**Kick-off: service robot for public indoor spaces**

Hotels, clinics and shops want help with greeting visitors and handing out small goods. We are a start-up, and our first units must be with pilot users before we settle the finer points. We need a self-driving service robot: a wheeled base that carries an exchangeable module, an upright touch screen with a face above it, and a six-axis arm with a gripper. We plan 60 a year.

- **Size:** at most 850 mm long, 600 mm wide, 1,800 mm high and 90 kg. It must turn round in a 900 mm aisle.
- **Driving:** 0.8 m/s, ramps of 1 in 12, door sills of 10 mm.
- **Energy:** 5 hours at a mean 200 W from a 25.6 V supply, then an unattended recharge within 8 hours. One person must be able to change the battery without taking the upper body down.
- **Modules:** up to 20 kg and 290 mm wide. One person slides them on from one end, 350 to 550 mm above the floor, without tools.
- **Arm:** 0.6 kg in the gripper, objects up to 75 mm wide. It takes goods from as low as 500 mm above the floor and offers them at 1.1 m, 350 mm beyond the base. Pilot users will try other tools, so the flange is ISO 9409-1-50-4-M6.
- **Screen:** our 22 inch monitor, upright, for seated and standing users. It measures 310 x 516 x 45 mm, weighs 4.2 kg and has VESA 100 holes.
- **Safety:** dry indoor floors among the public, to be assessed to ISO 13482. It must notice people all round, have a stop within reach from either side, and not drop what it holds when stopped. Covers on the base must take a 200 N push from a trolley.

Our maker is a small-series job shop. It can keep simple patterns and drill jigs but has no hardened steel moulds, and two fitters build each robot.

The designer's answer:

## What the brief asks of the structure

With a 20 kg module the robot weighs about 102 kg. On a 1 in 12 ramp the wheels must push 102 × 9.81 / 12 + 20 N of rolling drag = 103 N. The arm's worst case is straight out with 0.6 kg held. Its joints sit high above a narrow base, so mass in the arm costs stability as well as torque.

The 900 mm aisle asks for a base that turns about its own middle. I make both ends one cylinder about that point. The bumper's radius is 378 mm, so the robot turns inside a 756 mm circle.

## Wheels, deck and tower

| Choice | Alternative | Why the alternative loses |
|---|---|---|
| Drive wheels in the middle, each on a rocking bogie with a castor | Drive wheels and four castors all fixed to the chassis | At a ramp's foot the middle hangs 240 / 12 / 2 = 10 mm clear, so nothing drives |
| Same | Drive wheels at one end | It turns about that end: 378 + 240 = 618 mm radius, too wide for the aisle |
| Arm on the tower, 1,132 mm high | Arm on the deck | It stands where the module slides in |
| Own 24 V arm of about 5 kg | Bought arm of about 11 kg with a 12 kg control box | 82 − 5 + 23 = 100 kg, over the limit |

The tower takes one end and the module deck the other. Two 38.1 mm square tubes with 6.35 mm walls carry screen, arm and head, and leave the middle free for computer and cables. A 100 N push at their tops, 934 mm above the deck plate, bends the pair above it by 1.4 mm (FL³/3EI, I = 282,000 mm⁴).

## Keeping the drive wheels loaded

Each bogie pivots 105 mm from its drive wheel and 135 mm from its castor, so the wheel takes about 135 / 240 = 56% of the pivot's load. Springs would do this too, but would let the tower nod. A 10 mm pin in a 16 mm hole, 43 mm from the pivot, stops the bogie at ±4.0°. The ramp needs up to 3.4° and a 10 mm sill 3.5°, depending on how the castors trail. The two castors under the tower share a rigid beam.

The ramp takes 103 × 0.075 / 2 = 3.9 N m per wheel. The gear motors give 9 N m, and 780°/s on 150 mm wheels is 1.0 m/s.

## Six joints from two cartridges

Each joint is one cartridge: crossed roller bearing, strain wave gear, frameless motor, brake, two encoders and driver board. Two sizes serve six joints, and the fitters build and test each cartridge on the bench.

With estimated link masses the stretched arm asks of J2: 1.3 kg at 0.16 m, 0.8 at 0.29, 0.6 at 0.40, 0.7 at 0.51, 0.7 at 0.63 and 0.6 held at 0.74 m, together 1.92 kg m or 19 N m. J1 sees the same with the arm out sideways.

| Joint | Needs, N m | Rated / peak, N m |
|---|---|---|
| J1, J2 | 19 | 24 / 37 |
| J3 | 10 | 24 / 37 |
| J4, J5 | 4 | 5.4 / 19 |
| J6 | 0.3 (load 50 mm off axis) | 5.4 / 19 |

The large gear is good for 27 N m lasting. J1's bearing sees about 24 N m of tilting against 63. The brakes hold 0.25 × 120 = 30 N m and 0.25 × 100 = 25 N m. Aluminium brackets carry the load, and the white shells only cover them.

## A gripper that stays shut

One servo turns two meshing idlers, which drive both fingers on 45 mm parallelogram links. The pads open to 88 mm. At 0.8 N m each finger presses with at least 0.8 × 18/14 / 2 / 0.045 = 11 N. With rubber friction of 0.6 the pair holds 13 N against the load's 6 N. The servo's supply stays on at a stop.

## Pieces for 60 a year without steel moulds

| Pieces | Material | Process | What it asks of the shape |
|---|---|---|---|
| Chassis | S235, 7.94 mm | laser, drill, tap, powder coat | flat |
| Deck plate, arm plate, castor beam | aluminium 6061-T6 | laser, jig drilling | flat |
| Tower tubes, bogie beams, base posts | 6061-T6 | sawn stock | plain sections |
| Hangers, wheel brackets, castor pads | S235 | laser, bent where needed, zinc | one shape for both sides |
| Side frames, screen bracket, neck bridge | 5052-H32 | laser, bend | inside radius equal to thickness where bent |
| Base, tower and head shells | ABS, 2.5 to 3 mm | vacuum forming, routing | draft, sloping recesses |
| Side panels, hatches | ABS | laser | flat |
| Dock rails | stainless steel 304 | laser, bend | open section |
| Joint bodies | 6061-T6; hubs 7075-T6; shafts stainless 303 | turning | two set-ups |
| Arm brackets | 6061-T6 | sawn angle, milled; one laser-cut ring | L-shapes |
| Arm shells, palm, fingers | PA12 | powder sintering | free form; shells 2 mm thick, palm 2.5 mm |

Bought parts include the battery, wheels, castors, gear motors, gears, bearings, motors, brakes, scanners, screen, computer and controllers.

## Stopping, and leads through the arm

Stop buttons, bumper and scanners feed a safety controller, which drops two contactors in series and two inputs of the wheel driver. Motion power and brake power go, while logic and gripper stay on.

Four loose leads form a bundle 4.9 mm across and run through each hollow joint, whose lined mouth is 5.9 mm. They twist with the joint and part at a plug in every link.

## Building and servicing it

Running gear goes under the chassis first, then tower tubes, battery and electronics, deck plate and side frames. Base panels, screen, shells, deck cover and head follow. The arm goes on link by link, and the gripper last.

To change the battery, open the isolator behind the lower hatch, unscrew the dock rails and latch and take off the deck cover to reach the poles, remove one side panel and the end stop, loosen two straps and slide the battery out sideways.

## Check against the brief

| Target | Verdict |
|---|---|
| 850 x 600 x 1,800 mm; 900 mm aisle | Met: 756 x 526 x 1,629; 756 mm circle; with the larger base asked for below 804 x 600, which must include all tolerances, and an 804 mm circle |
| 90 kg | About 82 kg by estimate; to be weighed |
| 0.8 m/s, 1 in 12 | Met by calculation: 1.0 m/s, 3.9 of 9 N m |
| 10 mm sill | Missed from a standstill; with a run-up, to be tested |
| 5 h at 200 W, 25.6 V | Met on paper, when run flat: the 50 Ah battery gives 1,280 Wh / 200 W = 6.4 h when new and 0.8 × 1,280 / 200 = 5.1 h at 80% health, where 40 Ah would fall to 4.1 h; the five hours have to be tried on 80% of a charge |
| Recharge in 8 h | Computer, scanners and safety controller take 48 W, or about 2 of the charger's 10 A: 50 Ah / 8 A = 6.3 h, where a charger of 8 A would take 50 / 6 = 8.3 h. Tapering comes on top; to be tested. A collector under the tower end takes the charge unattended, but the charging station isn't in the model yet and has to be laid out |
| Battery change | Met: one person slides out 11 kg and the tower stays up, but dock rails, latch and deck cover must come off |
| Module | Met: 302 mm between shoulders for a module of 290, floor at 453 mm within the 350 to 550, rails on six standoffs, the outer two bearing up to 120 N each as it slides on; electric latch, so no tools |
| 0.6 kg, 75 mm objects | Met by calculation: 19 of 24 N m; 88 mm |
| Reach | Met: pads 428 mm beyond the bumper, or 404 with the longer base, where 350 are asked at 1.1 m; a hand pointing down reaches the dock floor at 453 mm, which is below the 500 asked |
| Tool flange, monitor | Flange met in holes, pilot, pin and rim: the tool ring is 73 mm across, too wide for tools that reach over the rim, so its front 6 mm are turned down to the standard's 63; monitor met: VESA bracket, centre 1,014 mm high, leaning 12° |
| Stops, held goods | Met: a button on each side, 813 mm high; gripper stays powered |
| People noticed all round | Missed close in, see below |
| ISO 13482; 200 N on covers | Not shown yet: the risk assessment has to be made, and the bend of the side panels, 3 mm ABS free over 444 x 180 mm and 228 mm high at the battery's opening, worked out before all covers are tested |

Weak spots, and what must change:

- **Sills:** a 60 mm castor needs 1.12 times its load as push to mount a square 10 mm edge. With the weight central the leading pair carries 30% of it, so that is 340 N, while the tyres carry 39% and grip with about 230 N at a friction of 0.6. Each bogie must pivot 70 mm from its drive wheel: the pair then carries 70 / 310 = 23% and needs 250 N, and the tyres carry 55% and grip with 330 N. The drive wheels must then climb the edge by grip alone. That takes a friction of 37.4 / 65 = 0.58, so near the assumed 0.6 that it has to be measured and their torque worked out; if the grip falls short, they must be larger. The motors' brief 9.4 N m, or 10.3 with the ballast asked for below, the bogie stops and the balance fore and aft have to be checked. The beam reaches 65 mm from its pivot toward the wheel and would then run into the gear motor, so beam, wheel bracket and hanger have to be laid out anew.
- **Tipping:** a sideways push of 82 × 9.81 × 0.18 / 1.4 = 103 N at 1.4 m lifts a wheel. The base must grow to 600 mm wide and 804 mm long, so that drive wheels and castors can stand 37 mm further out on each side (the castors then swing 23 mm further from the middle), with ballast in the chassis up to 90 kg, all that the brief allows: 90 × 9.81 × 0.217 / 1.4 = 137 N. A tip test with the arm out sideways must show whether it needs side feet too. The model below still lacks every change asked for in this list, and no robot goes to a pilot user without those for tipping and sight.
- **Sight:** the wheel housings leave a blind wedge on each side that closes about 0.2 m outside the bumper. Only the bumper guards it. A short-range safety sensor above each wheel housing must watch the wedge and stop the robot. Its place has to be worked out, as the battery slides out just above the housing, and its field has to be tested, also in the 900 mm aisle, whose walls are 150 mm from the wider base.

design.py (build123d, millimetres) builds the pieces and their assembly, and ends with product, the parts list, where each made piece names the folder of its shop programs. Part 1 of 5:

FILE: design.py
"""Service robot with a differential-drive base, a module dock, a screen tower and a six-axis arm."""

import functools
import math
from bisect import bisect
from itertools import accumulate
from types import SimpleNamespace

from build123d import *


LOW = (Align.CENTER, Align.CENTER, Align.MIN)
HIGH = (Align.CENTER, Align.CENTER, Align.MAX)
SIDES = (-1, 1)
CLEAR = {2: 2.4, 2.5: 2.9, 3: 3.4, 4: 4.5, 5: 5.5, 6: 6.6, 8: 9}  # clearance holes
PITCH = {2: 0.4, 2.5: 0.45, 3: 0.5, 4: 0.7, 5: 0.8, 6: 1, 8: 1.25}


def sin(angle):
    return math.sin(math.radians(angle))


def cos(angle):
    return math.cos(math.radians(angle))


def tan(angle):
    return math.tan(math.radians(angle))


def polar(radius, angle):
    return radius * cos(angle), radius * sin(angle)


def sense(points):
    """1 if the points run anticlockwise, else -1."""
    return math.copysign(1, sum(a[0] * b[1] - a[1] * b[0] for a, b in zip(points, [*points[1:], points[0]])))


def outline(points, plane=Plane.XY):
    """A face through points (u, v), or (u, v, corner radius)."""
    points, corners, edges = list(points)[:: int(sense(points))], [], []
    for a, b, c in zip([points[-1], *points], points, [*points[1:], points[0]]):
        corner = Vector(b[:2])
        u, v = (Vector(a[:2]) - corner).normalized(), (Vector(c[:2]) - corner).normalized()
        radius, half = b[2] if len(b) == 3 else 0, u.get_angle(v) / 2
        corners.append((corner + u * (radius / tan(half)), corner + v * (radius / tan(half)), radius and corner + (u + v).normalized() * (radius / sin(half) - radius)))
    for (start, end, crown), (onward, _, _) in zip(corners, [*corners[1:], corners[0]]):
        if (end - start).length > 1e-6:
            edges.append(Edge.make_three_point_arc(start, crown, end))
        if (onward - end).length > 1e-6:
            edges.append(Edge.make_line(end, onward))
    return plane * Face(Wire(edges))


def both(half):
    """The points of a half outline at v >= 0, followed by their mirror image."""
    return [*half, *[(p[0], -p[1], *p[2:]) for p in reversed(half) if p[1]]]


def inset(points, depth):
    """An anticlockwise outline moved inward by depth; corner radii follow."""
    moved = []
    for a, b, c in zip([points[-1], *points], points, [*points[1:], points[0]]):
        u, v = (Vector(q[0] - p[0], q[1] - p[1]).normalized() for p, q in ((a, b), (b, c)))
        shift = Vector(-u.Y - v.Y, u.X + v.X) * (depth / (1 + u.dot(v)))
        radius = b[2] - math.copysign(1, u.cross(v).Z) * depth if len(b) == 3 and b[2] else 0
        moved.append((b[0] + shift.X, b[1] + shift.Y, max(radius, 0)))
    return moved


def slab(x=(-2000, 2000), y=(-2000, 2000), z=(-2000, 2000)):
    """The room between limits."""
    (x0, x1), (y0, y1), (z0, z1) = sorted(x), sorted(y), sorted(z)
    return Solid.make_box(x1 - x0, y1 - y0, z1 - z0, Plane((x0, y0, z0)))


def facing(point, way):
    """The place of a screw whose head bears at point and looks along way."""
    return Plane(point, z_dir=way).location


def bores(places, diameter, depth=12, above=3):
    """Drilled holes under places."""
    return [place * Solid.make_cylinder(diameter / 2, depth + above, Plane.XY.offset(-depth)) for place in places]


def up(x, y, z):
    return Location((x, y, z))


def down(x, y, z):
    return Location((x, y, z), (180, 0, 0))


def circle_of(radius, count, first=0):
    return [polar(radius, first + k * 360 / count) for k in range(count)]


def rod(diameter, z0, z1):
    return Solid.make_cylinder(diameter / 2, abs(z1 - z0), Plane.XY.offset(min(z0, z1)))


def along_x(points, x0, x1):
    return Solid.extrude(outline(points, Plane.YZ.offset(x0)), (x1 - x0, 0, 0))


def along_y(points, y0, y1):
    return Solid.extrude(outline(points, Plane.XZ.offset(-y0)), (0, y1 - y0, 0))


def along_z(points, z0, z1):
    return Solid.extrude(outline(points, Plane.XY.offset(z0)), (0, 0, z1 - z0))


def oblong(x0, x1, y0, y1, radius=0):
    return [(x0, y0, radius), (x1, y0, radius), (x1, y1, radius), (x0, y1, radius)]


def tapered(points, height, draft):
    """A prism on an outline that narrows upward, or hangs below it and narrows downward."""
    if height > 0:
        return Solid.extrude_taper(outline(points), (0, 0, height), draft)
    return Rot(180, 0, 0) * tapered([(p[0], -p[1], *p[2:]) for p in points], -height, draft)


def folded(path, thickness, radius):
    """The section of a bent strip that lies to the left of path; radius is that inside each bend."""
    ways = [(Vector(b) - Vector(a)).normalized() for a, b in zip(path, path[1:])]
    near, far = [], []
    for (x, y), u, v in zip(path, [ways[0], *ways], [*ways, ways[-1]]):
        shift, turn = Vector(-u.Y - v.Y, u.X + v.X) * (thickness / (1 + u.dot(v))), u.cross(v).Z
        near.append((x, y, turn and radius + thickness * (turn > 0)))
        far.append((x + shift.X, y + shift.Y, turn and radius + thickness * (turn < 0)))
    return near + far[::-1]


def broken(profile, size=0.3):
    """A turned profile (radius, z) with a lead-in chamfer on every square outside corner."""
    turn, points = sense(profile), []
    for a, b, c in zip([profile[-1], *profile], profile, [*profile[1:], profile[0]]):
        u, v = Vector(b) - Vector(a), Vector(c) - Vector(b)
        if size and b[0] and abs(u.dot(v)) < 1e-6 and u.cross(v).Z * turn > 0 and min(u.length, v.length) > 2 * size + 0.1:
            points += [(round(p.X, 4), round(p.Y, 4)) for p in (Vector(b) - u.normalized() * size, Vector(b) + v.normalized() * size)]
        else:
            points.append(b)
    return points


def stepped(outside, inside):
    """The profile of a round piece from its steps (diameter, z at which it ends), both listed from the top face down."""
    def stairs(steps):
        return [p for (_, z0), (d, z1) in zip(steps, steps[1:]) for p in ((d / 2, z0), (d / 2, z1))]

    top, bottom = outside[0], outside[-1][1]
    return broken(stairs([(0, top), *outside[1:]]) + stairs([(0, top), *inside[:-1], (inside[-1], bottom)])[::-1])


def turned(profile):
    with BuildPart() as piece:
        with BuildSketch(Plane.XZ):
            add(outline(profile))
        revolve(axis=Axis.Z)
    return piece.part


def ring(bore, diameter, z0, z1, edge=0.3):
    return turned(broken([(bore / 2, z0), (diameter / 2, z0), (diameter / 2, z1), (bore / 2, z1)], edge))


# ---------------------------------------------------------------- outer shape of base, tower and head

HALF_WIDTH, LEAN = 251, 3  # both sides are one plane from the floor to the shoulders
END_R, CORNER_R = 360, 34  # both ends are one cylinder about the turning centre
WALL, TOWER_WALL = 3, 2.5  # of the formed shells
DRAFT = 1.2
SKIRT_Z, SHELF_Z, PANEL_Z, SEAM_Z, TOP_Z = 30, 92, 126, 404, 1424
GAP = 0.5  # from a seam's middle to each panel
SEAM_X, END_SEAM_LEAN, TOWER_SEAM_LEAN = 240, 1.8, 5.2
FACET_R = 2130  # the V-shaped facet that runs up into the screen plane
SCREEN_X, SCREEN_Z, SCREEN_LEAN = -256, 1014, 12
BROW_Z, BROW, SHOULDER_R = 1303, 11, 92
BACK_X, BACK_Z, BACK_LEAN = -120, 725, 5.5
NAPE_Z, NAPE_X = 1344, -86
HATCH, HATCH_DEPTH, LOWER_HATCH_Z, UPPER_HATCH_Z = 188, 2.5, 589, 1127
DIMPLE_D, DIMPLE_DEPTH, END_DIMPLE_Z, POST_Y, BACK_DIMPLE_Z = 9, 4.5, 244, 151, (503, 671)
DECK_Z, DOCK_Z, CHANNEL_Z, POCKET_Z = 481, 453, 429, 439
DOCK_Y, RAIL_Y, CHANNEL_X, POCKET_X, POCKET_Y, RAMP_X, RAMP = 151, 94, -92, 181, 54, 296, 12
PAD, PAD_X = (44, 56, 3), 329  # the entry pad lies flush in a bed that is open to the end
PAD_AT = Location((PAD_X, 0, POCKET_Z - (PAD_X - RAMP_X) * tan(RAMP)), (0, RAMP, 0)) * Pos(0, 0, -PAD[2])
ISLAND = ((272, 50, 30), (140, 118, 60), (90, 262, 0))  # hides the drive wheel inside the scanner slot
INSERT_X, INSERT_Z, INSERT_LEAN = -209.5, 813, 5.9
TEARDROP = (62, 17.5, 430)  # radii of its ends, and their distance
HEAD_X, HEAD_Z, HEAD_DEPTH, NECK_D, WINDOW_T = -124, 1530, 54, 77, 2
HEAD_SEAM, HEAD_FACE, HEAD_WINDOW = (137, 99), (125, 88), (112, 77)  # half axes of the ovals


def half_width(z, depth=0.0):
    return HALF_WIDTH - z * tan(LEAN) - depth / cos(LEAN)


def screen_x(z):
    return SCREEN_X + (z - SCREEN_Z) * tan(SCREEN_LEAN)


def back_x(z):
    return BACK_X + max(z - BACK_Z, 0) * tan(BACK_LEAN)


def seam_x(z):
    return -SEAM_X + (z - SEAM_Z) * tan(TOWER_SEAM_LEAN)


def leaning(x, z, lean):
    """A plane that looks along +x and leans over toward +x; its own x is the robot's y."""
    return Plane((x, 0, z), x_dir=(0, 1, 0), z_dir=(cos(lean), 0, -sin(lean)))


TOWER_SEAM = leaning(-SEAM_X, SEAM_Z, TOWER_SEAM_LEAN)
END_SEAM = leaning(SEAM_X, SEAM_Z, END_SEAM_LEAN)
SCREEN_AT = leaning(SCREEN_X, SCREEN_Z, SCREEN_LEAN).location * Rot(0, 180, 0)
HATCHES = [leaning(BACK_X, LOWER_HATCH_Z, 0).location, leaning(back_x(UPPER_HATCH_Z), UPPER_HATCH_Z, BACK_LEAN).location]
BACK_DIMPLES = [facing((BACK_X - DIMPLE_DEPTH, side * POST_Y, z), (1, 0, 0)) for side in SIDES for z in BACK_DIMPLE_Z]
END_DIMPLE = facing((END_R - DIMPLE_DEPTH, 0, END_DIMPLE_Z), (1, 0, 0))
END_FOOT_Y, END_FOOT_Z = 181, 134  # the outer screws at an end panel's foot lie in notches that look more nearly along x
END_NOTCHES = [Plane((math.sqrt(END_R**2 - END_FOOT_Y**2) - 3, side * END_FOOT_Y, END_FOOT_Z), x_dir=(0, 0, 1), z_dir=(*polar(1, side * 15), 0)).location for side in SIDES]


def flank_section(plane, depth):
    half = [(y, (z - plane.origin.Z) / plane.y_dir.Z, r) for y, z, r in ((half_width(-20), -20, 0), (half_width(TOP_Z), TOP_Z, SHOULDER_R))]
    return inset(half + [(-y, z, r) for y, z, r in reversed(half)], depth)


def flanks(depth, seam=None, way=1, lead=30):
    """Everything between the leaning sides, up to the round shoulders; from lead before a seam on they draw in along way."""
    if not seam:
        return Pos(-500, 0, 0) * along_x(flank_section(Plane.YZ, depth), 0, 1000)
    return seam.location * Rot(0, 90 - 90 * way, 0) * Pos(0, 0, -lead) * tapered(flank_section(seam, depth - lead * tan(DRAFT)), 400, DRAFT)


def beyond(plane, gap):
    return plane.location * slab(z=(gap, 2000))


def rim(solid, keep, convex=False):
    """The edges at which a solid's surface breaks, and whose middle keep() selects."""
    faces, found = [(face, face.edges()) for face in solid.faces()], []
    for edge in solid.edges():
        point = edge @ 0.5
        pair = [face.normal_at(point) for face, edges in faces if keep(point) and any(e.is_same(edge) for e in edges)]
        if len(pair) == 2 and pair[0].dot(pair[1]) < (0.8 if convex else 0.9999):
            if not convex or not solid.is_inside(point + (pair[0] - pair[1]) * 0.2):
                found.append(edge)
    return found


def drum(sides, depth, z0, z1, draft=0):
    """The plan of the base: the end cylinder between the sides, with round corners."""
    foot, radius = Plane((0, 0, z0), x_dir=(0, 1, 0)), END_R - depth
    with BuildPart() as solid:
        add(sides)
        add(Solid.make_cone(radius + 20 * tan(draft), radius - (z1 - z0 - 20) * tan(draft), z1 - z0, foot) if draft else Solid.make_cylinder(radius, z1 - z0, foot), mode=Mode.INTERSECT)
        fillet(rim(solid.solid(), lambda p: z0 + 1 < p.Z < z1 - 1 and math.hypot(p.X, p.Y) > radius - 5), CORNER_R - depth)
    return solid.solid()


def facet(depth):
    """Everything behind the V facet and the screen plane."""
    foot = -END_R - 0.2
    knee = SCREEN_Z + (foot - SCREEN_X) / tan(SCREEN_LEAN)
    return along_y(inset([(foot, 0), (0, 0), (0, 1600), (screen_x(1600), 1600), (foot, knee, FACET_R)], depth), -400, 400)


def dimple(depth):
    """The cone round a sunk screw, which bears on z = 0."""
    radius = DIMPLE_D / 2 + depth * tan(22.5)
    return Solid.make_cone(radius, radius + 12, 12, Plane.XY.offset(-depth))


def recess(floor, depth, height=8):
    """A sunk field with sloping walls, its floor on z = 0."""
    return Pos(0, 0, height) * tapered(inset(floor, -height - depth * math.sqrt(2)), -height - depth, 45)


@functools.cache
def end_body(depth):
    with BuildPart() as end:
        add(drum(flanks(depth, END_SEAM.offset(14)), depth, PANEL_Z - 40, SEAM_Z + 40))
        add(Rot(0, 0, 180) * facet(depth), mode=Mode.INTERSECT)
        add([END_DIMPLE * dimple(depth), *(at * recess(oblong(-30, 7, *sorted((7 * side, -30 * side)), 3), depth) for side, at in zip(SIDES, END_NOTCHES))], mode=Mode.SUBTRACT)
    return end.solid()


@functools.cache
def tower_front(depth):
    with BuildPart() as chest:
        add(drum(flanks(depth, TOWER_SEAM, -1), depth, SEAM_Z - 60, BROW_Z + 14))
        add(facet(depth), mode=Mode.INTERSECT)
        fillet(rim(chest.solid(), lambda p: p.X < seam_x(p.Z) and SEAM_Z - 59 < p.Z < BROW_Z + 13), 12 - depth)
    root = screen_x(BROW_Z)
    brow = [(root + 6, BROW_Z - 5), (0, BROW_Z - 5), (0, 1470), (-122, 1470), (root - BROW + 4, 1385, 130), (root - BROW, BROW_Z + 8, 18)]
    with BuildPart() as hood:
        add(flanks(depth, TOWER_SEAM, -1))
        add(along_y(inset(brow, depth), -400, 400), mode=Mode.INTERSECT)
        fillet(rim(hood.solid(), lambda p: p.X < seam_x(p.Z) + 15 and p.Z > BROW_Z - 1 + depth), 12 - depth)
    return chest.solid().fuse(hood.solid()).clean()


@functools.cache
def tower_back(depth):
    """The deck side: an upright wall, then a leaning field between two round flanks, and a bevel at the nape."""
    z, half, top = SEAM_Z - 60, half_width(SEAM_Z - 60) - 2, 2 * TOP_Z - NAPE_Z
    with BuildSketch(Plane.XY.offset(z)) as flank:
        with BuildLine():
            arc = ThreePointArc((-138, half + 10), (-92, half - 40), (-58, half - 125))
            Polyline(arc @ 1, (-58, -60), (-400, -60), (-400, half + 10), arc @ 0)
        make_face()
        if depth:
            offset(amount=-depth, kind=Kind.INTERSECTION)
    profile = [(-380, z + 10), (BACK_X, z + 10), (BACK_X, BACK_Z, 400), (back_x(NAPE_Z + 6), NAPE_Z + 6, 70), (2 * NAPE_X - back_x(NAPE_Z), top), (-380, top)]
    with BuildPart() as core:
        add(Solid.extrude(flank.sketch.face(), (0, -1200 * tan(LEAN), 1200)))
        add(along_y(inset(profile, depth), 0, 300), mode=Mode.INTERSECT)
        fillet(rim(core.solid(), lambda p: p.X > -128 and 20 < p.Y < half_width(p.Z) + 3 and z + 20 < p.Z < 1480), 10 - depth)
        mirror(about=Plane.XZ)
    with BuildPart() as back:
        add(core.part)
        add(flanks(depth, TOWER_SEAM, lead=115), mode=Mode.INTERSECT)
        fillet(rim(back.solid(), lambda p: p.X > max(-140, seam_x(p.Z)) and p.Z > z + 20 and (p.Z > TOP_Z - SHOULDER_R or abs(p.Y) > 150)), 8 - depth)
        add([place * dimple(depth) for place in BACK_DIMPLES], mode=Mode.SUBTRACT)
        size = HATCH / 2 + 2 + depth * math.sqrt(2)
        add([place * Pos(0, 0, 2) * tapered(oblong(-size, size, -size, size, 12 + depth * math.sqrt(2)), -2 - HATCH_DEPTH - depth, 45) for place in HATCHES], mode=Mode.SUBTRACT)
        fillet(rim(back.solid(), lambda p: any(max(abs(p.Y), abs(p.Z - at.position.Z)) < size + 2 for at in HATCHES) and abs(p.X + depth - back_x(p.Z)) < 0.1), 4.5 - depth)
    return back.solid()


@functools.cache
def deck_body(depth):
    """Two shoulders, two channels for a module's runners, the dock floor and the pocket of the latch."""
    z0, far, top = SEAM_Z - 20, 420, DECK_Z + 9

    def sunk(points, floor):
        return Pos(0, 0, top) * tapered(inset(points, -depth - (top - DOCK_Z) * tan(3)), floor - depth - top, 3)

    def above(floor):
        return along_y(inset([(-300, floor), (RAMP_X, floor, 60), (far + 20, floor - (far + 20 - RAMP_X) * tan(RAMP)), (far + 20, 600), (-300, 600)], -depth), -300, 300)

    pocket = [(POCKET_X, -POCKET_Y), (RAMP_X - 30, -POCKET_Y, 30), (far, -POCKET_Y - 34), (far, POCKET_Y + 34), (RAMP_X - 30, POCKET_Y, 30), (POCKET_X, POCKET_Y)]
    with BuildPart() as deck:
        add(drum(flanks(depth), depth, z0, DECK_Z + 20, DRAFT) & slab(x=(BACK_X - 30, far)))
        add(above(DECK_Z), mode=Mode.SUBTRACT)
        add(sunk(oblong(-200, far, -DOCK_Y, DOCK_Y), SEAM_Z) & above(DOCK_Z), mode=Mode.SUBTRACT)
        add([sunk(oblong(CHANNEL_X, far, *sorted((side * RAIL_Y, side * DOCK_Y))), CHANNEL_Z) for side in SIDES], mode=Mode.SUBTRACT)
        add(sunk(pocket, SEAM_Z) & above(POCKET_Z), mode=Mode.SUBTRACT)
        fillet(rim(deck.solid(), lambda p: p.Z > z0 + 1 and p.X > BACK_X - 29, convex=True), 5 - depth)
        add(PAD_AT * recess(oblong(-PAD[0] / 2 - 1, 60, -PAD[1] / 2 - 2, PAD[1] / 2 + 2, 8), depth, 5), mode=Mode.SUBTRACT)
    return deck.solid()


@functools.cache
def skirt_body(depth):
    """Half of the skirt: a shelf under the scanner slot, and the island that rises through the slot."""
    island = [(-60, -262), *[(x, -y, r) for x, y, r in reversed(ISLAND)], *ISLAND, (-60, 262)]
    whole = drum(flanks(depth), depth - 1, SKIRT_Z - 20, PANEL_Z + 12, DRAFT) & slab(x=(-30, 500))
    with BuildPart() as shelf:
        add(whole & slab(z=(0, SHELF_Z - depth)))
        fillet(rim(shelf.solid(), lambda p: p.Z > SHELF_Z - depth - 1 and p.X > -29), 7 - depth)
    with BuildPart() as tower:
        add(whole & Pos(0, 0, SHELF_Z - 15) * tapered(inset(island, depth), 80, 3))
        fillet(rim(tower.solid(), lambda p: SHELF_Z < p.Z < PANEL_Z and p.X > 0), 7 - depth)
    return shelf.solid().fuse(tower.solid()).clean()


@functools.cache
def head_body(depth):
    """An oval barrel along z with round edges and a sunk seat for the window; x is across the robot, y is up."""
    with BuildPart() as head:
        for z, swell in ((-HEAD_DEPTH + depth, 0), (0, 1), (HEAD_DEPTH - depth, 0)):
            with BuildSketch(Plane.XY.offset(z)):
                Ellipse(*(face + (seam - face) * (swell + (1 - swell) * depth / 28) - depth * (1.1 - 0.1 * swell) for seam, face in zip(HEAD_SEAM, HEAD_FACE)))
        loft()
        fillet([edge for edge in head.edges() if edge.is_closed], 7 - depth)
        for rise in (0, 2 * WINDOW_T):
            with BuildSketch(Plane.XY.offset(HEAD_DEPTH - WINDOW_T - depth + rise)):
                Ellipse(*(half + 0.7 + depth * tan(22.5) + rise for half in HEAD_WINDOW))
        loft(mode=Mode.SUBTRACT)
    return head.solid()


# ---------------------------------------------------------------- standard parts

HEADS = {  # diameter and height
    "ISO4762": {2: (3.8, 2), 2.5: (4.5, 2.5), 3: (5.5, 3), 4: (7, 4), 5: (8.5, 5), 6: (10, 6), 8: (13, 8)},
    "ISO7380": {2.5: (4.7, 1.4), 3: (5.7, 1.65), 4: (7.6, 2.2), 5: (9.5, 2.75), 6: (10.5, 3.3)},
    "ISO10642": {3: (6.72, 1.86), 6: (13.4, 3.72)},
    "TAPPING": {2.2: (4.2, 1.83), 2.9: (5.5, 2.41)},
}
PILOT = {2.2: 1.7, 2.9: 2.3}  # for tapping screws
NUTS = {4: (7, 3.2), 19: (22, 3)}  # across flats, height
WASHER = (4.3, 9, 0.8)
DOWEL_GRIP, DOWEL_PLAY = 0.02, 0.03  # reamed under where a dowel is pressed in, and over where it slides


def make_screw(standard, d, length):
    head, height = HEADS[standard][d]
    tip = [(0, -length), (0.4 * d, -length), (d / 2, 0.1 * d - length)]
    top = {
        "ISO4762": [(d / 2, 0), (head / 2, 0), (head / 2, 0.9 * height), (head / 2 - 0.1 * height, height), (0, height)],
        "ISO7380": [(d / 2, 0), (head / 2, 0), (head / 2, 0.15 * height), (0.42 * head, 0.85 * height, 0.25 * head), (0.2 * head, height), (0, height)],
        "ISO10642": [(d / 2, -height), (head / 2, 0), (0, 0)],
        "TAPPING": [(d / 2, 0), (head / 2, 0), (head / 2, height, 0.45 * height), (0, height)],
    }[standard]
    with BuildPart() as screw:
        add(turned(tip + top))
        with BuildSketch(Plane.XY.offset(top[-1][1])):
            RegularPolygon(0.32 * d, 6, major_radius=False)
        extrude(amount=-0.55 * height, mode=Mode.SUBTRACT)
    return screw.part


def make_nut(d):
    flats, height = NUTS[d]
    with BuildPart() as nut:
        with BuildSketch():
            RegularPolygon(flats / 2, 6, major_radius=False)
            Circle(d / 2, mode=Mode.SUBTRACT)
        extrude(amount=height)
    return nut.part


def make_dowel(d, length):
    return turned(broken([(0, 0), (d / 2, 0), (d / 2, length), (0, length)]))


def make_magnet(d, height):
    return turned(broken([(0, 0), (d / 2, 0), (d / 2, height), (0, height)], 0.15))


def make_cable_bush(hole, length):
    # The ribs that grip in the hole aren't drawn
    return turned(stepped([0.8, (hole + 2, 0), (hole, -length)], [hole - 2]))


def make_standoff(d, length, stud, flats):
    with BuildPart() as standoff:
        with BuildSketch():
            RegularPolygon(flats / 2, 6, major_radius=False)
        extrude(amount=length)
        Cylinder(d / 2, stud, align=HIGH)
        with Locations((0, 0, length)):
            Hole(d / 2, min(length - 2, 3 * d))
    return standoff.part


def standoff_threads(d, length, stud):
    return [thread(d, (0, 0, 0), (0, 0, -stud), male=True), thread(d, (0, 0, length), (0, 0, length - min(length - 2, 3 * d)))]


def thread(d, start, end, male=False, pitch=None):
    return {"male": male, "d": d, "pitch": pitch or PITCH[d], "from": list(start), "to": list(end)}


def tapped(places, d, depth):
    """The threads of a bought unit, under places."""
    return [thread(d, place.position, (place * Pos(0, 0, -depth)).position) for place in places]


def make_unit(length, width, height, plugs):
    """A boxed electronic unit with two fixing flanges, cooling ribs and a row of plugs on its -y side."""
    with BuildPart() as unit:
        with BuildSketch():
            RectangleRounded(length + 2 * UNIT_FLANGE, width, 4)
            with GridLocations(length + UNIT_FLANGE, 0, 2, 1):
                Circle(CLEAR[4] / 2, mode=Mode.SUBTRACT)
        extrude(amount=UNIT_SHEET)
        Box(length, width, height, align=LOW)
        with Locations((0, 0, height)), GridLocations(0, width / 7, 1, 6):
            Box(length, 4, 6, mode=Mode.SUBTRACT)
        with Locations((0, -width / 2, UNIT_PLUG_Z)), GridLocations(length / plugs, 0, plugs, 1):
            Box(length / plugs - 6, 2 * UNIT_PLUG, 10)
    return unit.part


def unit_screws(unit):
    return [up(side * (unit[0] + UNIT_FLANGE) / 2, 0, UNIT_SHEET) for side in SIDES]


def unit_plug(unit, k):
    """Where a cable leaves plug k."""
    length, width, _, plugs = unit
    return (k - (plugs - 1) / 2) * length / plugs, -width / 2 - UNIT_PLUG, UNIT_PLUG_Z


UNIT_FLANGE, UNIT_SHEET, UNIT_PLUG, UNIT_PLUG_Z = 14, 2, 8, 12


# ---------------------------------------------------------------- base: frame and running gear

CHASSIS_Z, CHASSIS_T, PLATE_R, CHASSIS_Y = 152, 7.94, 350, 232
FLOOR_Z = CHASSIS_Z + CHASSIS_T
DECK_TOP, DECK_T, DECK_Y = 396, 6.35, 220
DECK_UNDER = DECK_TOP - DECK_T
SIDE_T, PLATE, SHEET, THIN = 6.35, 4.76, 3.42, 1.9  # each is at least as thick as the screws that are tapped into it
POST_D, POSTS = 25.4, [(215, side * 188) for side in SIDES]
TUBE, TUBE_WALL, TUBE_R, TUBE_TOP = 38.1, 6.35, 3.175, 1330
TUBE_BACK = BACK_X - DIMPLE_DEPTH - TOWER_WALL
TUBE_X, TUBE_FRONT, TUBE_INNER = TUBE_BACK - TUBE / 2, TUBE_BACK - TUBE, POST_Y - TUBE / 2
CLEAT, CLEAT_T, CLEAT_HOLE = 38.1, 4.763, 22
FRAME_ANGLE, FRAME_ANGLE_HOLE, FRAME_ANGLE_X = 30, 19, ((-110, 150), (-8, 150))  # on the chassis, on the deck plate
PANEL_ANGLE, PANEL_ANGLE_W, PANEL_ANGLE_HOLE = 25.4, 16, 18
END_POST_W, END_POST_FOOT = 30, 32
WHEEL_D, WHEEL_W, WHEEL_Y, AXLE_D, KEY = 150, 40, 186, 17, (5, 25)
AXLE_Z, WHEEL_NOTCH, AXLE_WASHER = WHEEL_D / 2, (70, WHEEL_Y - 5), (24, 2)
GEAR_Y, GEAR_D, GEAR_L, GEAR_PILOT, GEAR_PCD = 172, 62, 132, 40, 52
CASTOR_X, CASTOR_Y, CASTOR_D, CASTOR_W, CASTOR_H, CASTOR_OFFSET = 240, 176, 60, 48, 70, 22
CASTOR_PLATE, CASTOR_SHEET, CASTOR_WEB, CASTOR_PIN = (50, 72), 2.5, 18, 8
CASTOR_HOLES = [(x * 19, y * 30) for x in SIDES for y in SIDES]
CASTOR_BEAM_T, SPACER_D, SPACER_WALL = 15.88, 15.875, 3.175
SPACERS = [(x, side * y) for x, y in ((-252, 32), (-195, 58)) for side in SIDES]
BOGIE_X, BOGIE_W, BOGIE_H, BOGIE_ENDS, BRACKET_T = 105, 38.1, 31.75, (-65, 73), 6.35  # its ends are measured from its pivot
BOGIE_Y, BOGIE_Z = GEAR_Y - BOGIE_W / 2, CASTOR_H - BOGIE_H / 2
BOGIE_AT = [Pos(BOGIE_X, side * BOGIE_Y, BOGIE_Z) for side in SIDES]
SHAFT_D, BUSH_D, BUSH_L, BUSH_FLANGE, END_PLAY = 15.875, 19.05, 15.9, (25.4, 1.6), 0.1
BUSH_SEAT, SHAFT_END = BUSH_D - 0.03, GEAR_Y + BUSH_FLANGE[1] + END_PLAY
HANGER_W, HANGER_REACH, HANGER_HOLE, HANGER_Y = 75, 48, 16, GEAR_Y - BOGIE_W - BUSH_FLANGE[1] - END_PLAY
STOP_PIN, STOP_ARM = (10, 24), 43  # the pin swings in a hole of the hanger
BOGIE_SWING = round(math.degrees((HANGER_HOLE - STOP_PIN[0]) / 2 / STOP_ARM), 1)
SCANNER_X, SCANNER, SCANNER_H = 300, 50, 58
COLLECTOR_X, COLLECTOR_Y, COLLECTOR_Z = -316, 30, 20  # over the charger's tongue
COLLECTOR_AT = Pos(COLLECTOR_X, 0, CASTOR_H)
COLLECTOR_SCREWS = [up(0, side * COLLECTOR_Y, 0) for side in SIDES]
BATTERY, STRAP_Y, STRAP_W, STRAP_T, STRAP_FOOT = (172, 330, 215), 80, 25.4, 2, 24
STRAP_ARCH = (52, 7)  # half width and rise: the poles pass under it when the battery slides out
BATTERY_POLES, BATTERY_SOCKET = [(40, side * 130) for side in SIDES], (-40, -148)
DRIVER, SAFETY, CONVERTER, CHOPPER, COMPUTER = (110, 84, 30, 6), (100, 84, 45, 7), (100, 64, 32, 4), (56, 44, 30, 1), (190, 130, 55, 11)
DRIVER_AT, SAFETY_AT, CONVERTER_AT, CHOPPER_AT = (Location((x, y, FLOOR_Z), (0, 0, turn)) for x, y, turn in ((195, -112, 180), (195, 112, 0), (-232, 96, 0), (-248, 158, 180)))
BASE_UNITS = {"Wheel driver": (DRIVER_AT, DRIVER), "Safety controller": (SAFETY_AT, SAFETY), "Converter": (CONVERTER_AT, CONVERTER), "Brake chopper": (CHOPPER_AT, CHOPPER)}
CONTACTOR, CONTACTOR_STUD = (36, 34, 52), (9, 8)  # a stud's distance from the middle, and its height
CONTACTORS = [Location((x, -160, FLOOR_Z), (0, 0, 90)) for x in (-264, -224)]
POWER_BOARD, BOARD_T, POWER_STANDOFF = (130, 90), 1.6, 10
POWER_AT = Location((-215, -68, FLOOR_Z + POWER_STANDOFF))
POWER_HOLES = [(x * (POWER_BOARD[0] / 2 - 4), y * (POWER_BOARD[1] / 2 - 4)) for x in SIDES for y in SIDES] + [(8, -41), (2, -10)]  # the last two back the terminals and fuses
FAN, FAN_T, FAN_PITCH, FAN_X = 80, 25, 71.5, -282
FAN_SCREWS = [up(FAN_X + k * FAN_PITCH / 2, k * FAN_PITCH / 2, DECK_TOP + FAN_T) for k in SIDES]
CHASSIS_WAYS, CHASSIS_WAY_D, SMALL_WAY_D = [(x, 0) for x in (-262, -150, 125, 262)], 24, 16
DECK_WAY, DECK_LATCH_WAY = (-205, 0, 46, 190), (180, -30)

# Screws of the panels, as (x, z) on the sides or (y, z) on the ends.
SKIRT_SCREWS = [(side * x, 70) for side in SIDES for x in (31, 187)]
SIDE_PANEL_SCREWS = [(side * x, CHASSIS_Z - PANEL_ANGLE_HOLE) for side in SIDES for x in (31, 118)]
END_SIDE_SCREWS = [(238, CHASSIS_Z - PANEL_ANGLE_HOLE), (242, 245)]
END_TOP_Y, RIM_Z = (-85, 85), DECK_TOP + PANEL_ANGLE_HOLE
DECK_SIDE_SCREWS = [(31, RIM_Z), (248, RIM_Z)]
SEAM_PAIRS = [(seam_x(z) + side * 13, z) for side in SIDES for z in (RIM_Z, 505, 674)]
TOWER_FOOT_X = -137
# A side panel's top is held by magnets; behind it the battery slides out under its loosened straps.
MAGNET, PANEL_MAGNET, MAGNETS = (15, 3), (12, 1.5), [(side * 175, 386) for side in SIDES]
BATTERY_DOOR = oblong(-BATTERY[0] / 2 - 6, BATTERY[0] / 2 + 6, FLOOR_Z - 2, DECK_UNDER - 4, 5)

RAIL, RAIL_X, RAIL_SCREWS = (97, 109, 126, 451), (-87, 307), (-60, 110, 280)  # web, lip, foot, top
RAIL_SCREW_Y, STRIP_X, STRIP_W, STRIP_T = 118, -111, 57, 0.91
LATCH, LATCH_SCREWS = (196, 280, -47, 15, 13), ((218, -4), (252, -18))
BLOCK, BLOCK_T, BLOCK_SCREWS = (44, 490), 9, [(side * 28, 472) for side in SIDES]
BUMPER_R, BUMPER_Y, BUMPER_Z = 378, 263, (28, 55)
PUSH_D, PUSH_HOLE, PUSH_TRAVEL, PUSH_SPOT, BUMPER_LEAD = 19, 19.5, 2.5, (120, 175, 109), (-70, 42)  # 19 mm panel button in the scanner slot
HALF_TURN = Rot(0, 0, 180)


def seat(body, point, way, head=7.6):
    """Where a screw that looks along way, through point, bears on a skin."""
    way = Vector(way).normalized()
    spot, normal = min(body.find_intersection_points(Axis(point, way)), key=lambda hit: (hit[0] - Vector(point)).length)
    return facing(spot + way * (head / 2 * max(tan(normal.get_angle(way)) - 0.006, 0)), way)


def on_side(body, x, z, side):
    return seat(body, (x, side * half_width(z), z), (0, side * cos(LEAN), sin(LEAN)))


def on_end(body, y, z, end=1):
    x = end * math.sqrt(END_R**2 - y**2)
    return seat(body, (x, y, z), (x, y, 0))


def side_plane(side, depth):
    """The flat of a sheet on a leaning side: its x is the robot's, its z looks toward -y."""
    return Plane((0, side * HALF_WIDTH, 0), x_dir=(1, 0, 0), z_dir=(0, -cos(LEAN), -side * sin(LEAN))).offset(side * depth).location


def on_sheet(x, z):
    """Where the screw at (x, z) of a side passes through a sheet behind it."""
    return x, z / cos(LEAN)


@functools.cache
def skirt_screws():
    return [on_side(skirt_body(0), x, z, side) for x, z in SKIRT_SCREWS if x > 0 for side in SIDES]


@functools.cache
def push_button_at():
    (x0, y0, _), (x1, y1, _) = ISLAND[1:]
    spot, normal = min(skirt_body(0).find_intersection_points(Axis(PUSH_SPOT, (y1 - y0, x0 - x1, 0))), key=lambda hit: (hit[0] - Vector(PUSH_SPOT)).length)
    return Plane(spot, x_dir=Vector(0, 0, 1).cross(normal), z_dir=normal).location


@functools.cache
def bumper_lead_at():
    return on_end(skirt_body(0), *BUMPER_LEAD)


@functools.cache
def end_screws():
    return [on_side(end_body(0), x, z, side) for x, z in END_SIDE_SCREWS for side in SIDES] + [*END_NOTCHES, on_end(end_body(0), 0, END_FOOT_Z), END_DIMPLE]


@functools.cache
def deck_screws():
    return [on_side(deck_body(0), x, z, side) for x, z in DECK_SIDE_SCREWS for side in SIDES] + [on_end(deck_body(0), y, RIM_Z) for y in END_TOP_Y]


def tower_foot_screws():
    return [seat(tower_back(0), (TOWER_FOOT_X, side * half_width(RIM_Z), RIM_Z), (0, side, 0)) for side in SIDES]


def panel_angle_at(screw, wall, hanging=False):
    """An angle behind a panel's screw: its x looks out, and its foot lies on z = 0."""
    out = Plane(screw).z_dir
    out = Vector(out.X, out.Y).normalized()
    rise = Vector(0, 0, -1 if hanging else 1)
    return Plane(screw.position - out * (wall + 0.15) - rise * PANEL_ANGLE_HOLE, x_dir=out, z_dir=rise).location


@functools.cache
def panel_angles():
    """Those under the chassis, and those on the deck plate."""
    low = [turn * panel_angle_at(screw, WALL, True) for screw in end_screws()[4:7] for turn in (Location(), HALF_TURN)]
    high = [panel_angle_at(screw, WALL + 0.1) for screw in deck_screws()[4:]] + [panel_angle_at(on_end(tower_front(0), y, RIM_Z, -1), TOWER_WALL + WASHER[2] - 0.05) for y in END_TOP_Y]
    return low, high + [panel_angle_at(screw, WALL + 0.1) for screw in tower_foot_screws()]


PANEL_ANGLE_FOOT = Pos(-PANEL_ANGLE_HOLE, 0, CLEAT_T)
FRAME_ANGLE_FOOT = Pos(-FRAME_ANGLE_HOLE, 0, SHEET)
FRAME_ANGLE_WALL = Rot(0, -LEAN, 0) * facing((-SHEET, 0, FRAME_ANGLE_HOLE), (-1, 0, 0))
FRAME_ANGLES = [[Location((x, side * half_width(z, WALL + SIDE_T), z), (0, 0, 90 * side)) for xs, z in zip(FRAME_ANGLE_X, (FLOOR_Z, DECK_TOP)) for x in xs] for side in SIDES]
END_POST_X = END_R - DIMPLE_DEPTH - WALL
END_POST_HOLES = [(end * (END_POST_X - END_POST_FOOT + 10), side * 8) for end in (1, -1) for side in SIDES]
CLEATS = [Plane((TUBE_FRONT, side * POST_Y, z), x_dir=(-1, 0, 0), z_dir=(0, 0, way)).location for z, way in ((FLOOR_Z, 1), (DECK_UNDER, -1)) for side in SIDES]
BATTERY_STOPS = [Location((60, side * (BATTERY[1] / 2 + 0.2), FLOOR_Z), (0, 0, 90 * side)) for side in SIDES]
CLEAT_FOOT = [up(CLEAT_HOLE, side * 9.5, CLEAT_T) for side in SIDES]
CLEAT_WALL = [facing((CLEAT_T, side * 8, CLEAT_HOLE), (1, 0, 0)) for side in SIDES]
WHEEL_AT = [Plane((0, side * GEAR_Y, AXLE_Z), x_dir=(-side, 0, 0), z_dir=(0, side, 0)).location for side in SIDES]
GEAR_SCREWS = [up(x, y, BRACKET_T) for x, y in circle_of(GEAR_PCD / 2, 4, 45)]
BOGIE_SIDE_HOLES = [(x, side * 8) for x in (-55, -25) for side in SIDES]  # as (x, z) from the pivot
BOGIE_TOP_HOLES = [(x, side * 10) for x in (25, 63) for side in SIDES]
HANGERS = [Location((BOGIE_X - STOP_ARM / 2, side * HANGER_Y, BOGIE_Z), (0, 0, 90 - 90 * side)) for side in SIDES]
HANGER_SCREWS = [down(side * 27, y, CHASSIS_Z - BOGIE_Z - BRACKET_T) for side in SIDES for y in (-26, -40)]
STRAP_SCREWS = [up(side * (BATTERY[0] / 2 + STRAP_T + STRAP_FOOT - 10), 0, STRAP_T) for side in SIDES]
SCANNER_SCREWS = [up(0, side * 18, CHASSIS_T) for side in SIDES]
RAIL_AT = [(x, side * RAIL_SCREW_Y) for side in SIDES for x in RAIL_SCREWS]


def spots(places):
    return [(place.position.X, place.position.Y) for place in places]


def plan(half):
    """The outline of a plate that fills the base."""
    with BuildSketch() as sketch:
        Circle(PLATE_R)
        Rectangle(2 * PLATE_R, 2 * half, mode=Mode.INTERSECT)
        fillet(sketch.vertices(), 28)
    return sketch.sketch


def make_chassis():
    holes = {
        3: spots(POWER_AT * Pos(*p) for p in POWER_HOLES),
        4: spots([*(at * PANEL_ANGLE_FOOT for at in panel_angles()[0]), *(at * screw for at, unit in [*BASE_UNITS.values(), *((at, CONTACTOR) for at in CONTACTORS)] for screw in unit_screws(unit))]),
        5: spots([*(at * FRAME_ANGLE_FOOT for row in FRAME_ANGLES for at in row[:2]), *(Pos(0, side * STRAP_Y) * screw for side in SIDES for screw in STRAP_SCREWS)]) + END_POST_HOLES,
        6: spots(at * screw for at in CLEATS[:2] + BATTERY_STOPS for screw in CLEAT_FOOT) + spots(at * screw for at in HANGERS for screw in HANGER_SCREWS),
        8: SPACERS,
        CLEAR[3]: spots(Pos(side * SCANNER_X, 0) * screw for side in SIDES for screw in SCANNER_SCREWS),
        CLEAR[8]: POSTS,
        CHASSIS_WAY_D: CHASSIS_WAYS,
    }
    with BuildPart() as chassis:
        with BuildSketch():
            add(plan(CHASSIS_Y))
            RectangleRounded(130, 130, 20, mode=Mode.SUBTRACT)
            with GridLocations(0, 2 * CHASSIS_Y, 1, 2):
                RectangleRounded(WHEEL_NOTCH[0], 2 * (CHASSIS_Y - WHEEL_NOTCH[1]), 8, mode=Mode.SUBTRACT)
            for d, points in holes.items():
                with Locations(*points):
                    Circle(d / 2, mode=Mode.SUBTRACT)
        extrude(amount=CHASSIS_T)
    return chassis.part


def make_deck_plate():
    holes = {
        4: spots([*(at * PANEL_ANGLE_FOOT for at in panel_angles()[1]), *FAN_SCREWS]) + RAIL_AT + list(LATCH_SCREWS),
        5: spots(at * FRAME_ANGLE_FOOT for row in FRAME_ANGLES for at in row[2:]) + END_POST_HOLES,
        6: spots(at * screw for at in CLEATS[2:] for screw in CLEAT_FOOT),
        CLEAR[8]: POSTS,
        FAN - 4: [(FAN_X, 0)],
        SMALL_WAY_D: [DECK_LATCH_WAY],
    }
    with BuildPart() as plate:
        with BuildSketch():
            add(plan(DECK_Y))
            with Locations(*[(TUBE_X, side * POST_Y) for side in SIDES]):
                RectangleRounded(TUBE + 1, TUBE + 1, 1, mode=Mode.SUBTRACT)
            with Locations(DECK_WAY[:2]):
                RectangleRounded(*DECK_WAY[2:], 15, mode=Mode.SUBTRACT)
            with Locations((25, 0)):
                RectangleRounded(240, 170, 25, mode=Mode.SUBTRACT)
            with Locations(*[(40, side * 140) for side in SIDES]):
                RectangleRounded(100, 70, 15, mode=Mode.SUBTRACT)  # over the battery's poles
            for d, points in holes.items():
                with Locations(*points):
                    Circle(d / 2, mode=Mode.SUBTRACT)
        extrude(amount=DECK_T)
    return plate.part


def make_base_post():
    with BuildPart() as post:
        Cylinder(POST_D / 2, DECK_UNDER - FLOOR_Z, align=LOW)
        add(bores([up(0, 0, DECK_UNDER - FLOOR_Z), down(0, 0, 0)], 8, 20), mode=Mode.SUBTRACT)
    return post.part


def strip(path, thickness, width):
    """A strip across y, bent along path (x, z) with an inside radius of its thickness."""
    return along_y(folded(path, thickness, thickness), -width / 2, width / 2)


def make_end_post():
    height = DECK_UNDER - FLOOR_Z
    with BuildPart() as post:
        add(strip([(-END_POST_FOOT, 0), (0, 0), (0, height), (-END_POST_FOOT, height)], PLATE, END_POST_W))
        add(bores([up(x - END_POST_X, y, z) for x, y in END_POST_HOLES[:2] for z in (PLATE, height)], CLEAR[5]), mode=Mode.SUBTRACT)
        add(bores([facing((0, 0, END_DIMPLE_Z - FLOOR_Z), (1, 0, 0))], 4), mode=Mode.SUBTRACT)
    return post.part


def sawn_angle(leg, length):
    return along_y([(0, 0), (leg, 0), (leg, CLEAT_T), (CLEAT_T, CLEAT_T), (CLEAT_T, leg), (0, leg)], -length / 2, length / 2)


def make_cleat():
    with BuildPart() as cleat:
        add(sawn_angle(CLEAT, TUBE))
        add(bores(CLEAT_FOOT + CLEAT_WALL, CLEAR[6]), mode=Mode.SUBTRACT)
    return cleat.part

def make_frame_angle():
    with BuildPart() as angle:
        add(strip([(-FRAME_ANGLE, 0), (0, 0), polar(FRAME_ANGLE, 90 + LEAN)], SHEET, FRAME_ANGLE))
        add(bores([FRAME_ANGLE_FOOT], CLEAR[5]) + bores([FRAME_ANGLE_WALL], CLEAR[4]), mode=Mode.SUBTRACT)
    return angle.part


def make_panel_angle():
    with BuildPart() as angle:
        add(HALF_TURN * sawn_angle(PANEL_ANGLE, PANEL_ANGLE_W))
        add(bores([PANEL_ANGLE_FOOT], CLEAR[4]) + bores([facing((0, 0, PANEL_ANGLE_HOLE), (1, 0, 0))], 4), mode=Mode.SUBTRACT)
    return angle.part


def make_side_frame():
    """Backs every screw of one side, from the skirt to the tower's seam."""
    def seam(z, by):
        return seam_x(z) + by, z

    screws = SKIRT_SCREWS + SIDE_PANEL_SCREWS + DECK_SIDE_SCREWS + SEAM_PAIRS + [(side * x, z) for x, z in END_SIDE_SCREWS for side in SIDES]
    angles = [(side_plane(-1, WALL + SIDE_T).inverse() * at * FRAME_ANGLE_WALL).position for at in FRAME_ANGLES[0]]
    foot = [(0, 60), (200, 60, 5), (200, 80, 5), (55, 80, 8), (55, 127, 8), (247, 127, 3), (247, 250), (255, 404), (255, 426, 5)]
    with BuildPart() as frame:
        with BuildSketch():
            add(outline([*foot[1:], (-28, 426, 5), (-28, 401, 5), (*seam(401, 21), 5), (*seam(690, 21), 5), (*seam(690, -21), 5), seam(404, -21), (-247, 395), *[(-p[0], *p[1:]) for p in foot[5:0:-1]]]))
            add([outline(oblong(-222, 222, 192, 372, 30)), outline(BATTERY_DOOR)], mode=Mode.SUBTRACT)
            add(outline(oblong(TOWER_FOOT_X - PANEL_ANGLE_W, TOWER_FOOT_X + PANEL_ANGLE_W, DECK_TOP - 1, RIM_Z, 3)), mode=Mode.SUBTRACT)
            with Locations(*MAGNETS):
                Circle(MAGNET[0] / 2 + 0.1, mode=Mode.SUBTRACT)
            with Locations(*[on_sheet(x, z) for x, z in screws], *[(p.X, p.Y) for p in angles]):
                Circle(2, mode=Mode.SUBTRACT)
        extrude(amount=SIDE_T)
    return frame.part


def make_bogie_hanger():
    """Its outer face is y = 0. Of its two holes one takes the shaft and the other the stop pin, so that it serves left and right."""
    top = CHASSIS_Z - BOGIE_Z
    with BuildPart() as hanger:
        add(along_x(folded([(0, -BOGIE_H / 2), (0, top), (-HANGER_REACH, top)], BRACKET_T, 9), -HANGER_W / 2, HANGER_W / 2))
        add(bores([facing((side * STOP_ARM / 2, 0, 0), (0, 1, 0)) for side in SIDES], HANGER_HOLE) + bores(HANGER_SCREWS, CLEAR[6]), mode=Mode.SUBTRACT)
    return hanger.part


def make_bogie_shaft():
    with BuildPart() as shaft:
        Cylinder(SHAFT_D / 2, 2 * SHAFT_END)
        add(bores([up(0, 0, SHAFT_END), down(0, 0, -SHAFT_END)], 8, 24), mode=Mode.SUBTRACT)
    return shaft.part


def on_bogie(side, x=0, z=0, out=0):
    """A place on one flank of a bogie's beam."""
    return facing((x, side * (BOGIE_W / 2 + out), z), (0, side, 0))


def make_bogie_beam():
    """Its origin is the pivot; both flanks are tapped, so that it serves left and right."""
    with BuildPart() as beam:
        add(slab(BOGIE_ENDS, (-BOGIE_W / 2, BOGIE_W / 2), (-BOGIE_H / 2, BOGIE_H / 2)))
        add(bores([on_bogie(1)], BUSH_SEAT, BOGIE_W) + bores([on_bogie(1, -STOP_ARM)], STOP_PIN[0] - DOWEL_GRIP, BOGIE_W), mode=Mode.SUBTRACT)
        add(bores([on_bogie(side, x, z) for side in SIDES for x, z in BOGIE_SIDE_HOLES] + [up(x, y, BOGIE_H / 2) for x, y in BOGIE_TOP_HOLES], 6, 14), mode=Mode.SUBTRACT)
    return beam.part


def make_bogie_bush():
    return turned(stepped([BUSH_FLANGE[1], (BUSH_FLANGE[0], 0), (BUSH_D, BUSH_FLANGE[1] - BUSH_L)], [SHAFT_D + 0.05]))


def make_wheel_bracket():
    """In the frame of the left gear motor: z along the axle, y up."""
    radius, end, low, high = GEAR_D / 2 + 5, BOGIE_X - BUSH_FLANGE[0] / 2 - 3, BOGIE_Z - BOGIE_H / 2 - AXLE_Z, CASTOR_H - AXLE_Z
    with BuildPart() as bracket:
        with BuildSketch():
            Circle(radius)
            add(outline([(0, -radius), (BOGIE_X + BOGIE_ENDS[0], low), (end, low, 5), (end, high, 5), polar(radius, 60)]))
            Circle(GEAR_PILOT / 2 + 0.2, mode=Mode.SUBTRACT)
        extrude(amount=BRACKET_T)
        add(bores(GEAR_SCREWS, CLEAR[5]) + bores([up(BOGIE_X + x, BOGIE_Z + z - AXLE_Z, BRACKET_T) for x, z in BOGIE_SIDE_HOLES], CLEAR[6]), mode=Mode.SUBTRACT)
    return bracket.part


def make_castor_pad():
    """The right one; it reaches from the bogie's beam out to the castor."""
    start, inner = BOGIE_X + BOGIE_TOP_HOLES[0][0] - 10, GEAR_Y - BOGIE_W
    end, outer = CASTOR_X + CASTOR_PLATE[0] / 2, CASTOR_Y + CASTOR_PLATE[1] / 2
    with BuildPart() as pad:
        with BuildSketch():
            add(outline([(start, inner, 4), (end, inner, 4), (end, outer, 4), (end - CASTOR_PLATE[0], outer, 20), (start + 30, GEAR_Y, 20), (start, GEAR_Y, 4)]))
        extrude(amount=BRACKET_T)
        add(bores([up(BOGIE_X + x, BOGIE_Y + y, BRACKET_T) for x, y in BOGIE_TOP_HOLES], CLEAR[6]), mode=Mode.SUBTRACT)
        add(bores([up(CASTOR_X + x, CASTOR_Y + y, BRACKET_T) for x, y in CASTOR_HOLES], 6), mode=Mode.SUBTRACT)
    return pad.part


def make_castor_beam():
    """It hangs under the skirt's shelf; its nose carries the charging collector."""
    back, front = (side * CASTOR_PLATE[0] / 2 - CASTOR_X for side in SIDES)
    end, (heel, wide) = CASTOR_Y + CASTOR_PLATE[1] / 2, SPACERS[-1]
    nose = (COLLECTOR_X - 14, COLLECTOR_Y + 12, 8)
    with BuildPart() as beam:
        with BuildSketch():
            add(outline(both([(heel + 12, wide + 12, 10), (front, wide + 44, 30), (front, end, 4), (back, end, 4), (back, nose[1], 15), nose])))
        extrude(amount=CASTOR_BEAM_T)
        add(bores([up(x - CASTOR_X, y + side * CASTOR_Y, CASTOR_BEAM_T) for side in SIDES for x, y in CASTOR_HOLES], 6, CASTOR_BEAM_T), mode=Mode.SUBTRACT)
        add(bores([up(x, y, CASTOR_BEAM_T) for x, y in SPACERS], CLEAR[8], CASTOR_BEAM_T), mode=Mode.SUBTRACT)
        with Locations(*[(x, y, CASTOR_BEAM_T) for x, y in spots(COLLECTOR_AT * at for at in COLLECTOR_SCREWS)]):
            CounterSinkHole(CLEAR[6] / 2, HEADS["ISO10642"][6][0] / 2, counter_sink_angle=90)
    return beam.part


def make_gear_motor():
    with BuildPart() as motor:
        add(turned(stepped([3, (GEAR_PILOT, 0), (GEAR_D, -46), (GEAR_D - 2, -106), (GEAR_D - 6, -GEAR_L)], [(AXLE_D + 3.2, -20), 0])))
        add(bores([Pos(0, 0, -BRACKET_T) * screw for screw in GEAR_SCREWS], 5, 10, 0), mode=Mode.SUBTRACT)
        with Locations((0, GEAR_D / 2, -96)):
            Box(16, 14, 20)
    return motor.part


def make_gear_shaft():
    shoulder = WHEEL_Y - GEAR_Y
    with BuildPart() as shaft:
        add(turned(stepped([shoulder + WHEEL_W - 1, (AXLE_D, shoulder), (AXLE_D + 3, -19.9)], [(6, shoulder + WHEEL_W - 19), 0])))
        add(KEY_AT * make_key(), mode=Mode.SUBTRACT)
    return shaft.part


def make_key():
    with BuildPart() as key:
        with BuildSketch():
            SlotOverall(KEY[1], KEY[0])
        extrude(amount=KEY[0])
    return key.part


KEY_AT = Plane((0, AXLE_D / 2 - 3, WHEEL_Y - GEAR_Y + WHEEL_W / 2), x_dir=(0, 0, 1), z_dir=(0, 1, 0)).location


def make_wheel():
    r = WHEEL_D / 2
    half = [(AXLE_D / 2 + 0.01, WHEEL_W / 2), (18, WHEEL_W / 2), (22, 5), (r - 22, 5), (r - 18, WHEEL_W / 2), (r, WHEEL_W / 2, 6)]
    with BuildPart() as wheel:
        add(turned(both(half)))
        add(slab(x=(-KEY[0] / 2, KEY[0] / 2), y=(0, AXLE_D / 2 + 2.3)), mode=Mode.SUBTRACT)
        with PolarLocations(40, 5, 18):
            Hole(10)
    return wheel.part


def kingpin(play):
    """The stem of a castor with its race and collar; with play, the room for it."""
    r = CASTOR_PIN / 2 + play
    return turned([(0, -CASTOR_SHEET), (12, -CASTOR_SHEET), (12, -4.5 - play), (r, -4.5 - play), (r, play - 24), (r + 2, play - 24), (r + 2, -27), (0, -27)])


def make_castor_plate():
    with BuildPart() as plate:
        with BuildSketch():
            RectangleRounded(*CASTOR_PLATE, 3)
            with Locations(*CASTOR_HOLES):
                Circle(CLEAR[6] / 2, mode=Mode.SUBTRACT)
        extrude(amount=-CASTOR_SHEET)
        add(kingpin(0))
    return plate.part


def make_castor_fork():
    """The web between the twin wheels."""
    top, axle = -4.6, CASTOR_D / 2 - CASTOR_H
    with BuildPart() as fork:
        add(along_y([(9, top), (-12, top), (-CASTOR_OFFSET - 14, axle - 10, 9), (-CASTOR_OFFSET + 10, axle - 10, 9), (-7, -23.9), (9, -23.9)], -CASTOR_WEB / 2, CASTOR_WEB / 2))
        add(rod(26, top, top - 4))
        add(kingpin(0.1), mode=Mode.SUBTRACT)
        add(bores([facing((-CASTOR_OFFSET, CASTOR_WEB / 2, axle), (0, 1, 0))], CASTOR_PIN + 0.2, CASTOR_WEB), mode=Mode.SUBTRACT)
    return fork.part


def make_castor_wheel():
    """Both wheels and their axle as one."""
    r, inner, outer = CASTOR_D / 2, CASTOR_WEB / 2 + 0.2, CASTOR_W / 2
    return turned(both([(0, outer - 2), (r - 8, outer - 2), (r - 7, outer), (r, outer, 3), (r, inner + 0.8, 3), (9, inner + 0.8), (9, inner), (CASTOR_PIN / 2, inner)]))


def make_spacer():
    """It hangs from the chassis down to the castors' beam."""
    return ring(SPACER_D - 2 * SPACER_WALL, SPACER_D, CASTOR_H + CASTOR_BEAM_T, CHASSIS_Z, 0)


def make_scanner():
    """It hangs from z = 0, its window in the slot."""
    with BuildPart() as scanner:
        with BuildSketch():
            RectangleRounded(SCANNER, SCANNER, 5)
        extrude(amount=-28)
        add(turned([(0, -28), (23, -28), (20, 4 - SCANNER_H), (22, 4 - SCANNER_H), (22, -SCANNER_H, 2), (0, -SCANNER_H)]))
        add(bores([Pos(0, 0, -CHASSIS_T) * screw for screw in SCANNER_SCREWS], 3, 8), mode=Mode.SUBTRACT)
    return scanner.part


def make_collector():
    foot = COLLECTOR_Z - CASTOR_H
    with BuildPart() as collector:
        add(along_z(oblong(-20, 20, -45, 45, 5), foot + 12, 0))
        with Locations((0, 0, foot)), GridLocations(0, 50, 1, 2):
            Box(32, 20, 12, align=LOW)
        add(bores(COLLECTOR_SCREWS, 6, 14), mode=Mode.SUBTRACT)
    return collector.part


def make_battery():
    with BuildPart() as battery:
        with BuildSketch():
            RectangleRounded(*BATTERY[:2], 8)
        extrude(amount=BATTERY[2])
        fillet(battery.edges().group_by(Axis.Z)[-1], 4)
        with Locations(*[(*pole, BATTERY[2]) for pole in BATTERY_POLES]):
            Cylinder(9, 5, align=LOW)
        with Locations((*BATTERY_SOCKET, BATTERY[2])):
            Box(12, 16, 5, align=LOW)
    return battery.part


def make_battery_strap():
    (width, _, height), (arch, rise) = BATTERY, STRAP_ARCH
    half = [(-width / 2 - STRAP_T - STRAP_FOOT, 0), (-width / 2, 0), (-width / 2, height), (-arch - rise, height), (-arch, height + rise)]
    with BuildPart() as strap:
        add(strip(half + [(-x, z) for x, z in reversed(half)], STRAP_T, STRAP_W))
        add(bores(STRAP_SCREWS, CLEAR[5]), mode=Mode.SUBTRACT)
    return strap.part


def make_contactor():
    """Two studs for the main contact, and a plug for coil and mirror contact."""
    (length, width, height), (stud_x, stud) = CONTACTOR, CONTACTOR_STUD
    with BuildPart() as contactor:
        with BuildSketch():
            RectangleRounded(length + 2 * UNIT_FLANGE, width / 2, 4)
        extrude(amount=UNIT_SHEET)
        add(along_z(oblong(-length / 2, length / 2, -width / 2, width / 2, 6), 0, height))
        with Locations((0, 0, height)):
            Box(2, width - 4, stud + 2, align=LOW)
            with GridLocations(2 * stud_x, 0, 2, 1):
                Cylinder(2.5, stud, align=LOW)
        with Locations((-length / 2, 0, height - 12)):
            Box(4, 12, 8)
        add(bores(unit_screws(CONTACTOR), CLEAR[4]), mode=Mode.SUBTRACT)
    return contactor.part


def make_power_board():
    with BuildPart() as board:
        with BuildSketch():
            Rectangle(*POWER_BOARD)
            with Locations(*POWER_HOLES):
                Circle(1.6, mode=Mode.SUBTRACT)
        extrude(amount=BOARD_T)
    return board.part


def make_fan():
    with BuildPart() as fan:
        with BuildSketch():
            RectangleRounded(FAN, FAN, 4)
            Circle(FAN / 2 - 2, mode=Mode.SUBTRACT)
            with GridLocations(FAN_PITCH, FAN_PITCH, 2, 2):
                Circle(CLEAR[4] / 2, mode=Mode.SUBTRACT)
        extrude(amount=FAN_T)
        Cylinder(16, FAN_T - 2, align=LOW)
        with PolarLocations(26, 4, 45):
            Box(26, 3, 3, align=LOW)
        with PolarLocations(25, 7), Locations(Location((0, 0, 14), (40, 0, 0))):
            Box(21, 20, 1.2)
    return fan.part


# ---------------------------------------------------------------- base: panels and dock


def make_skirt():
    with BuildPart() as skirt:
        add(skirt_body(0) & slab(x=(GAP / 2, END_R + 10), z=(SKIRT_Z, PANEL_Z - GAP)))
        add(skirt_body(WALL), mode=Mode.SUBTRACT)
        add(bores(skirt_screws(), CLEAR[4]) + bores([push_button_at()], PUSH_HOLE, 6) + bores([bumper_lead_at()], 6), mode=Mode.SUBTRACT)
    return skirt.part


def make_push_body():
    with BuildPart() as body:
        add(turned(stepped([2, (22, 0), (PUSH_D, -16), (PUSH_D - 2, -30)], [(14.7, -0.6 - PUSH_TRAVEL), 0])))
        with Locations((0, 0, -30)), GridLocations(4.75, 0, 3, 1):
            Box(0.5, 2.8, 7, align=HIGH)  # solder tabs
    return body.part


def make_push_cap():
    return turned([(0, -0.5), (7.25, -0.5), (7.25, 2.3, 0.25), (0, 2.3)])
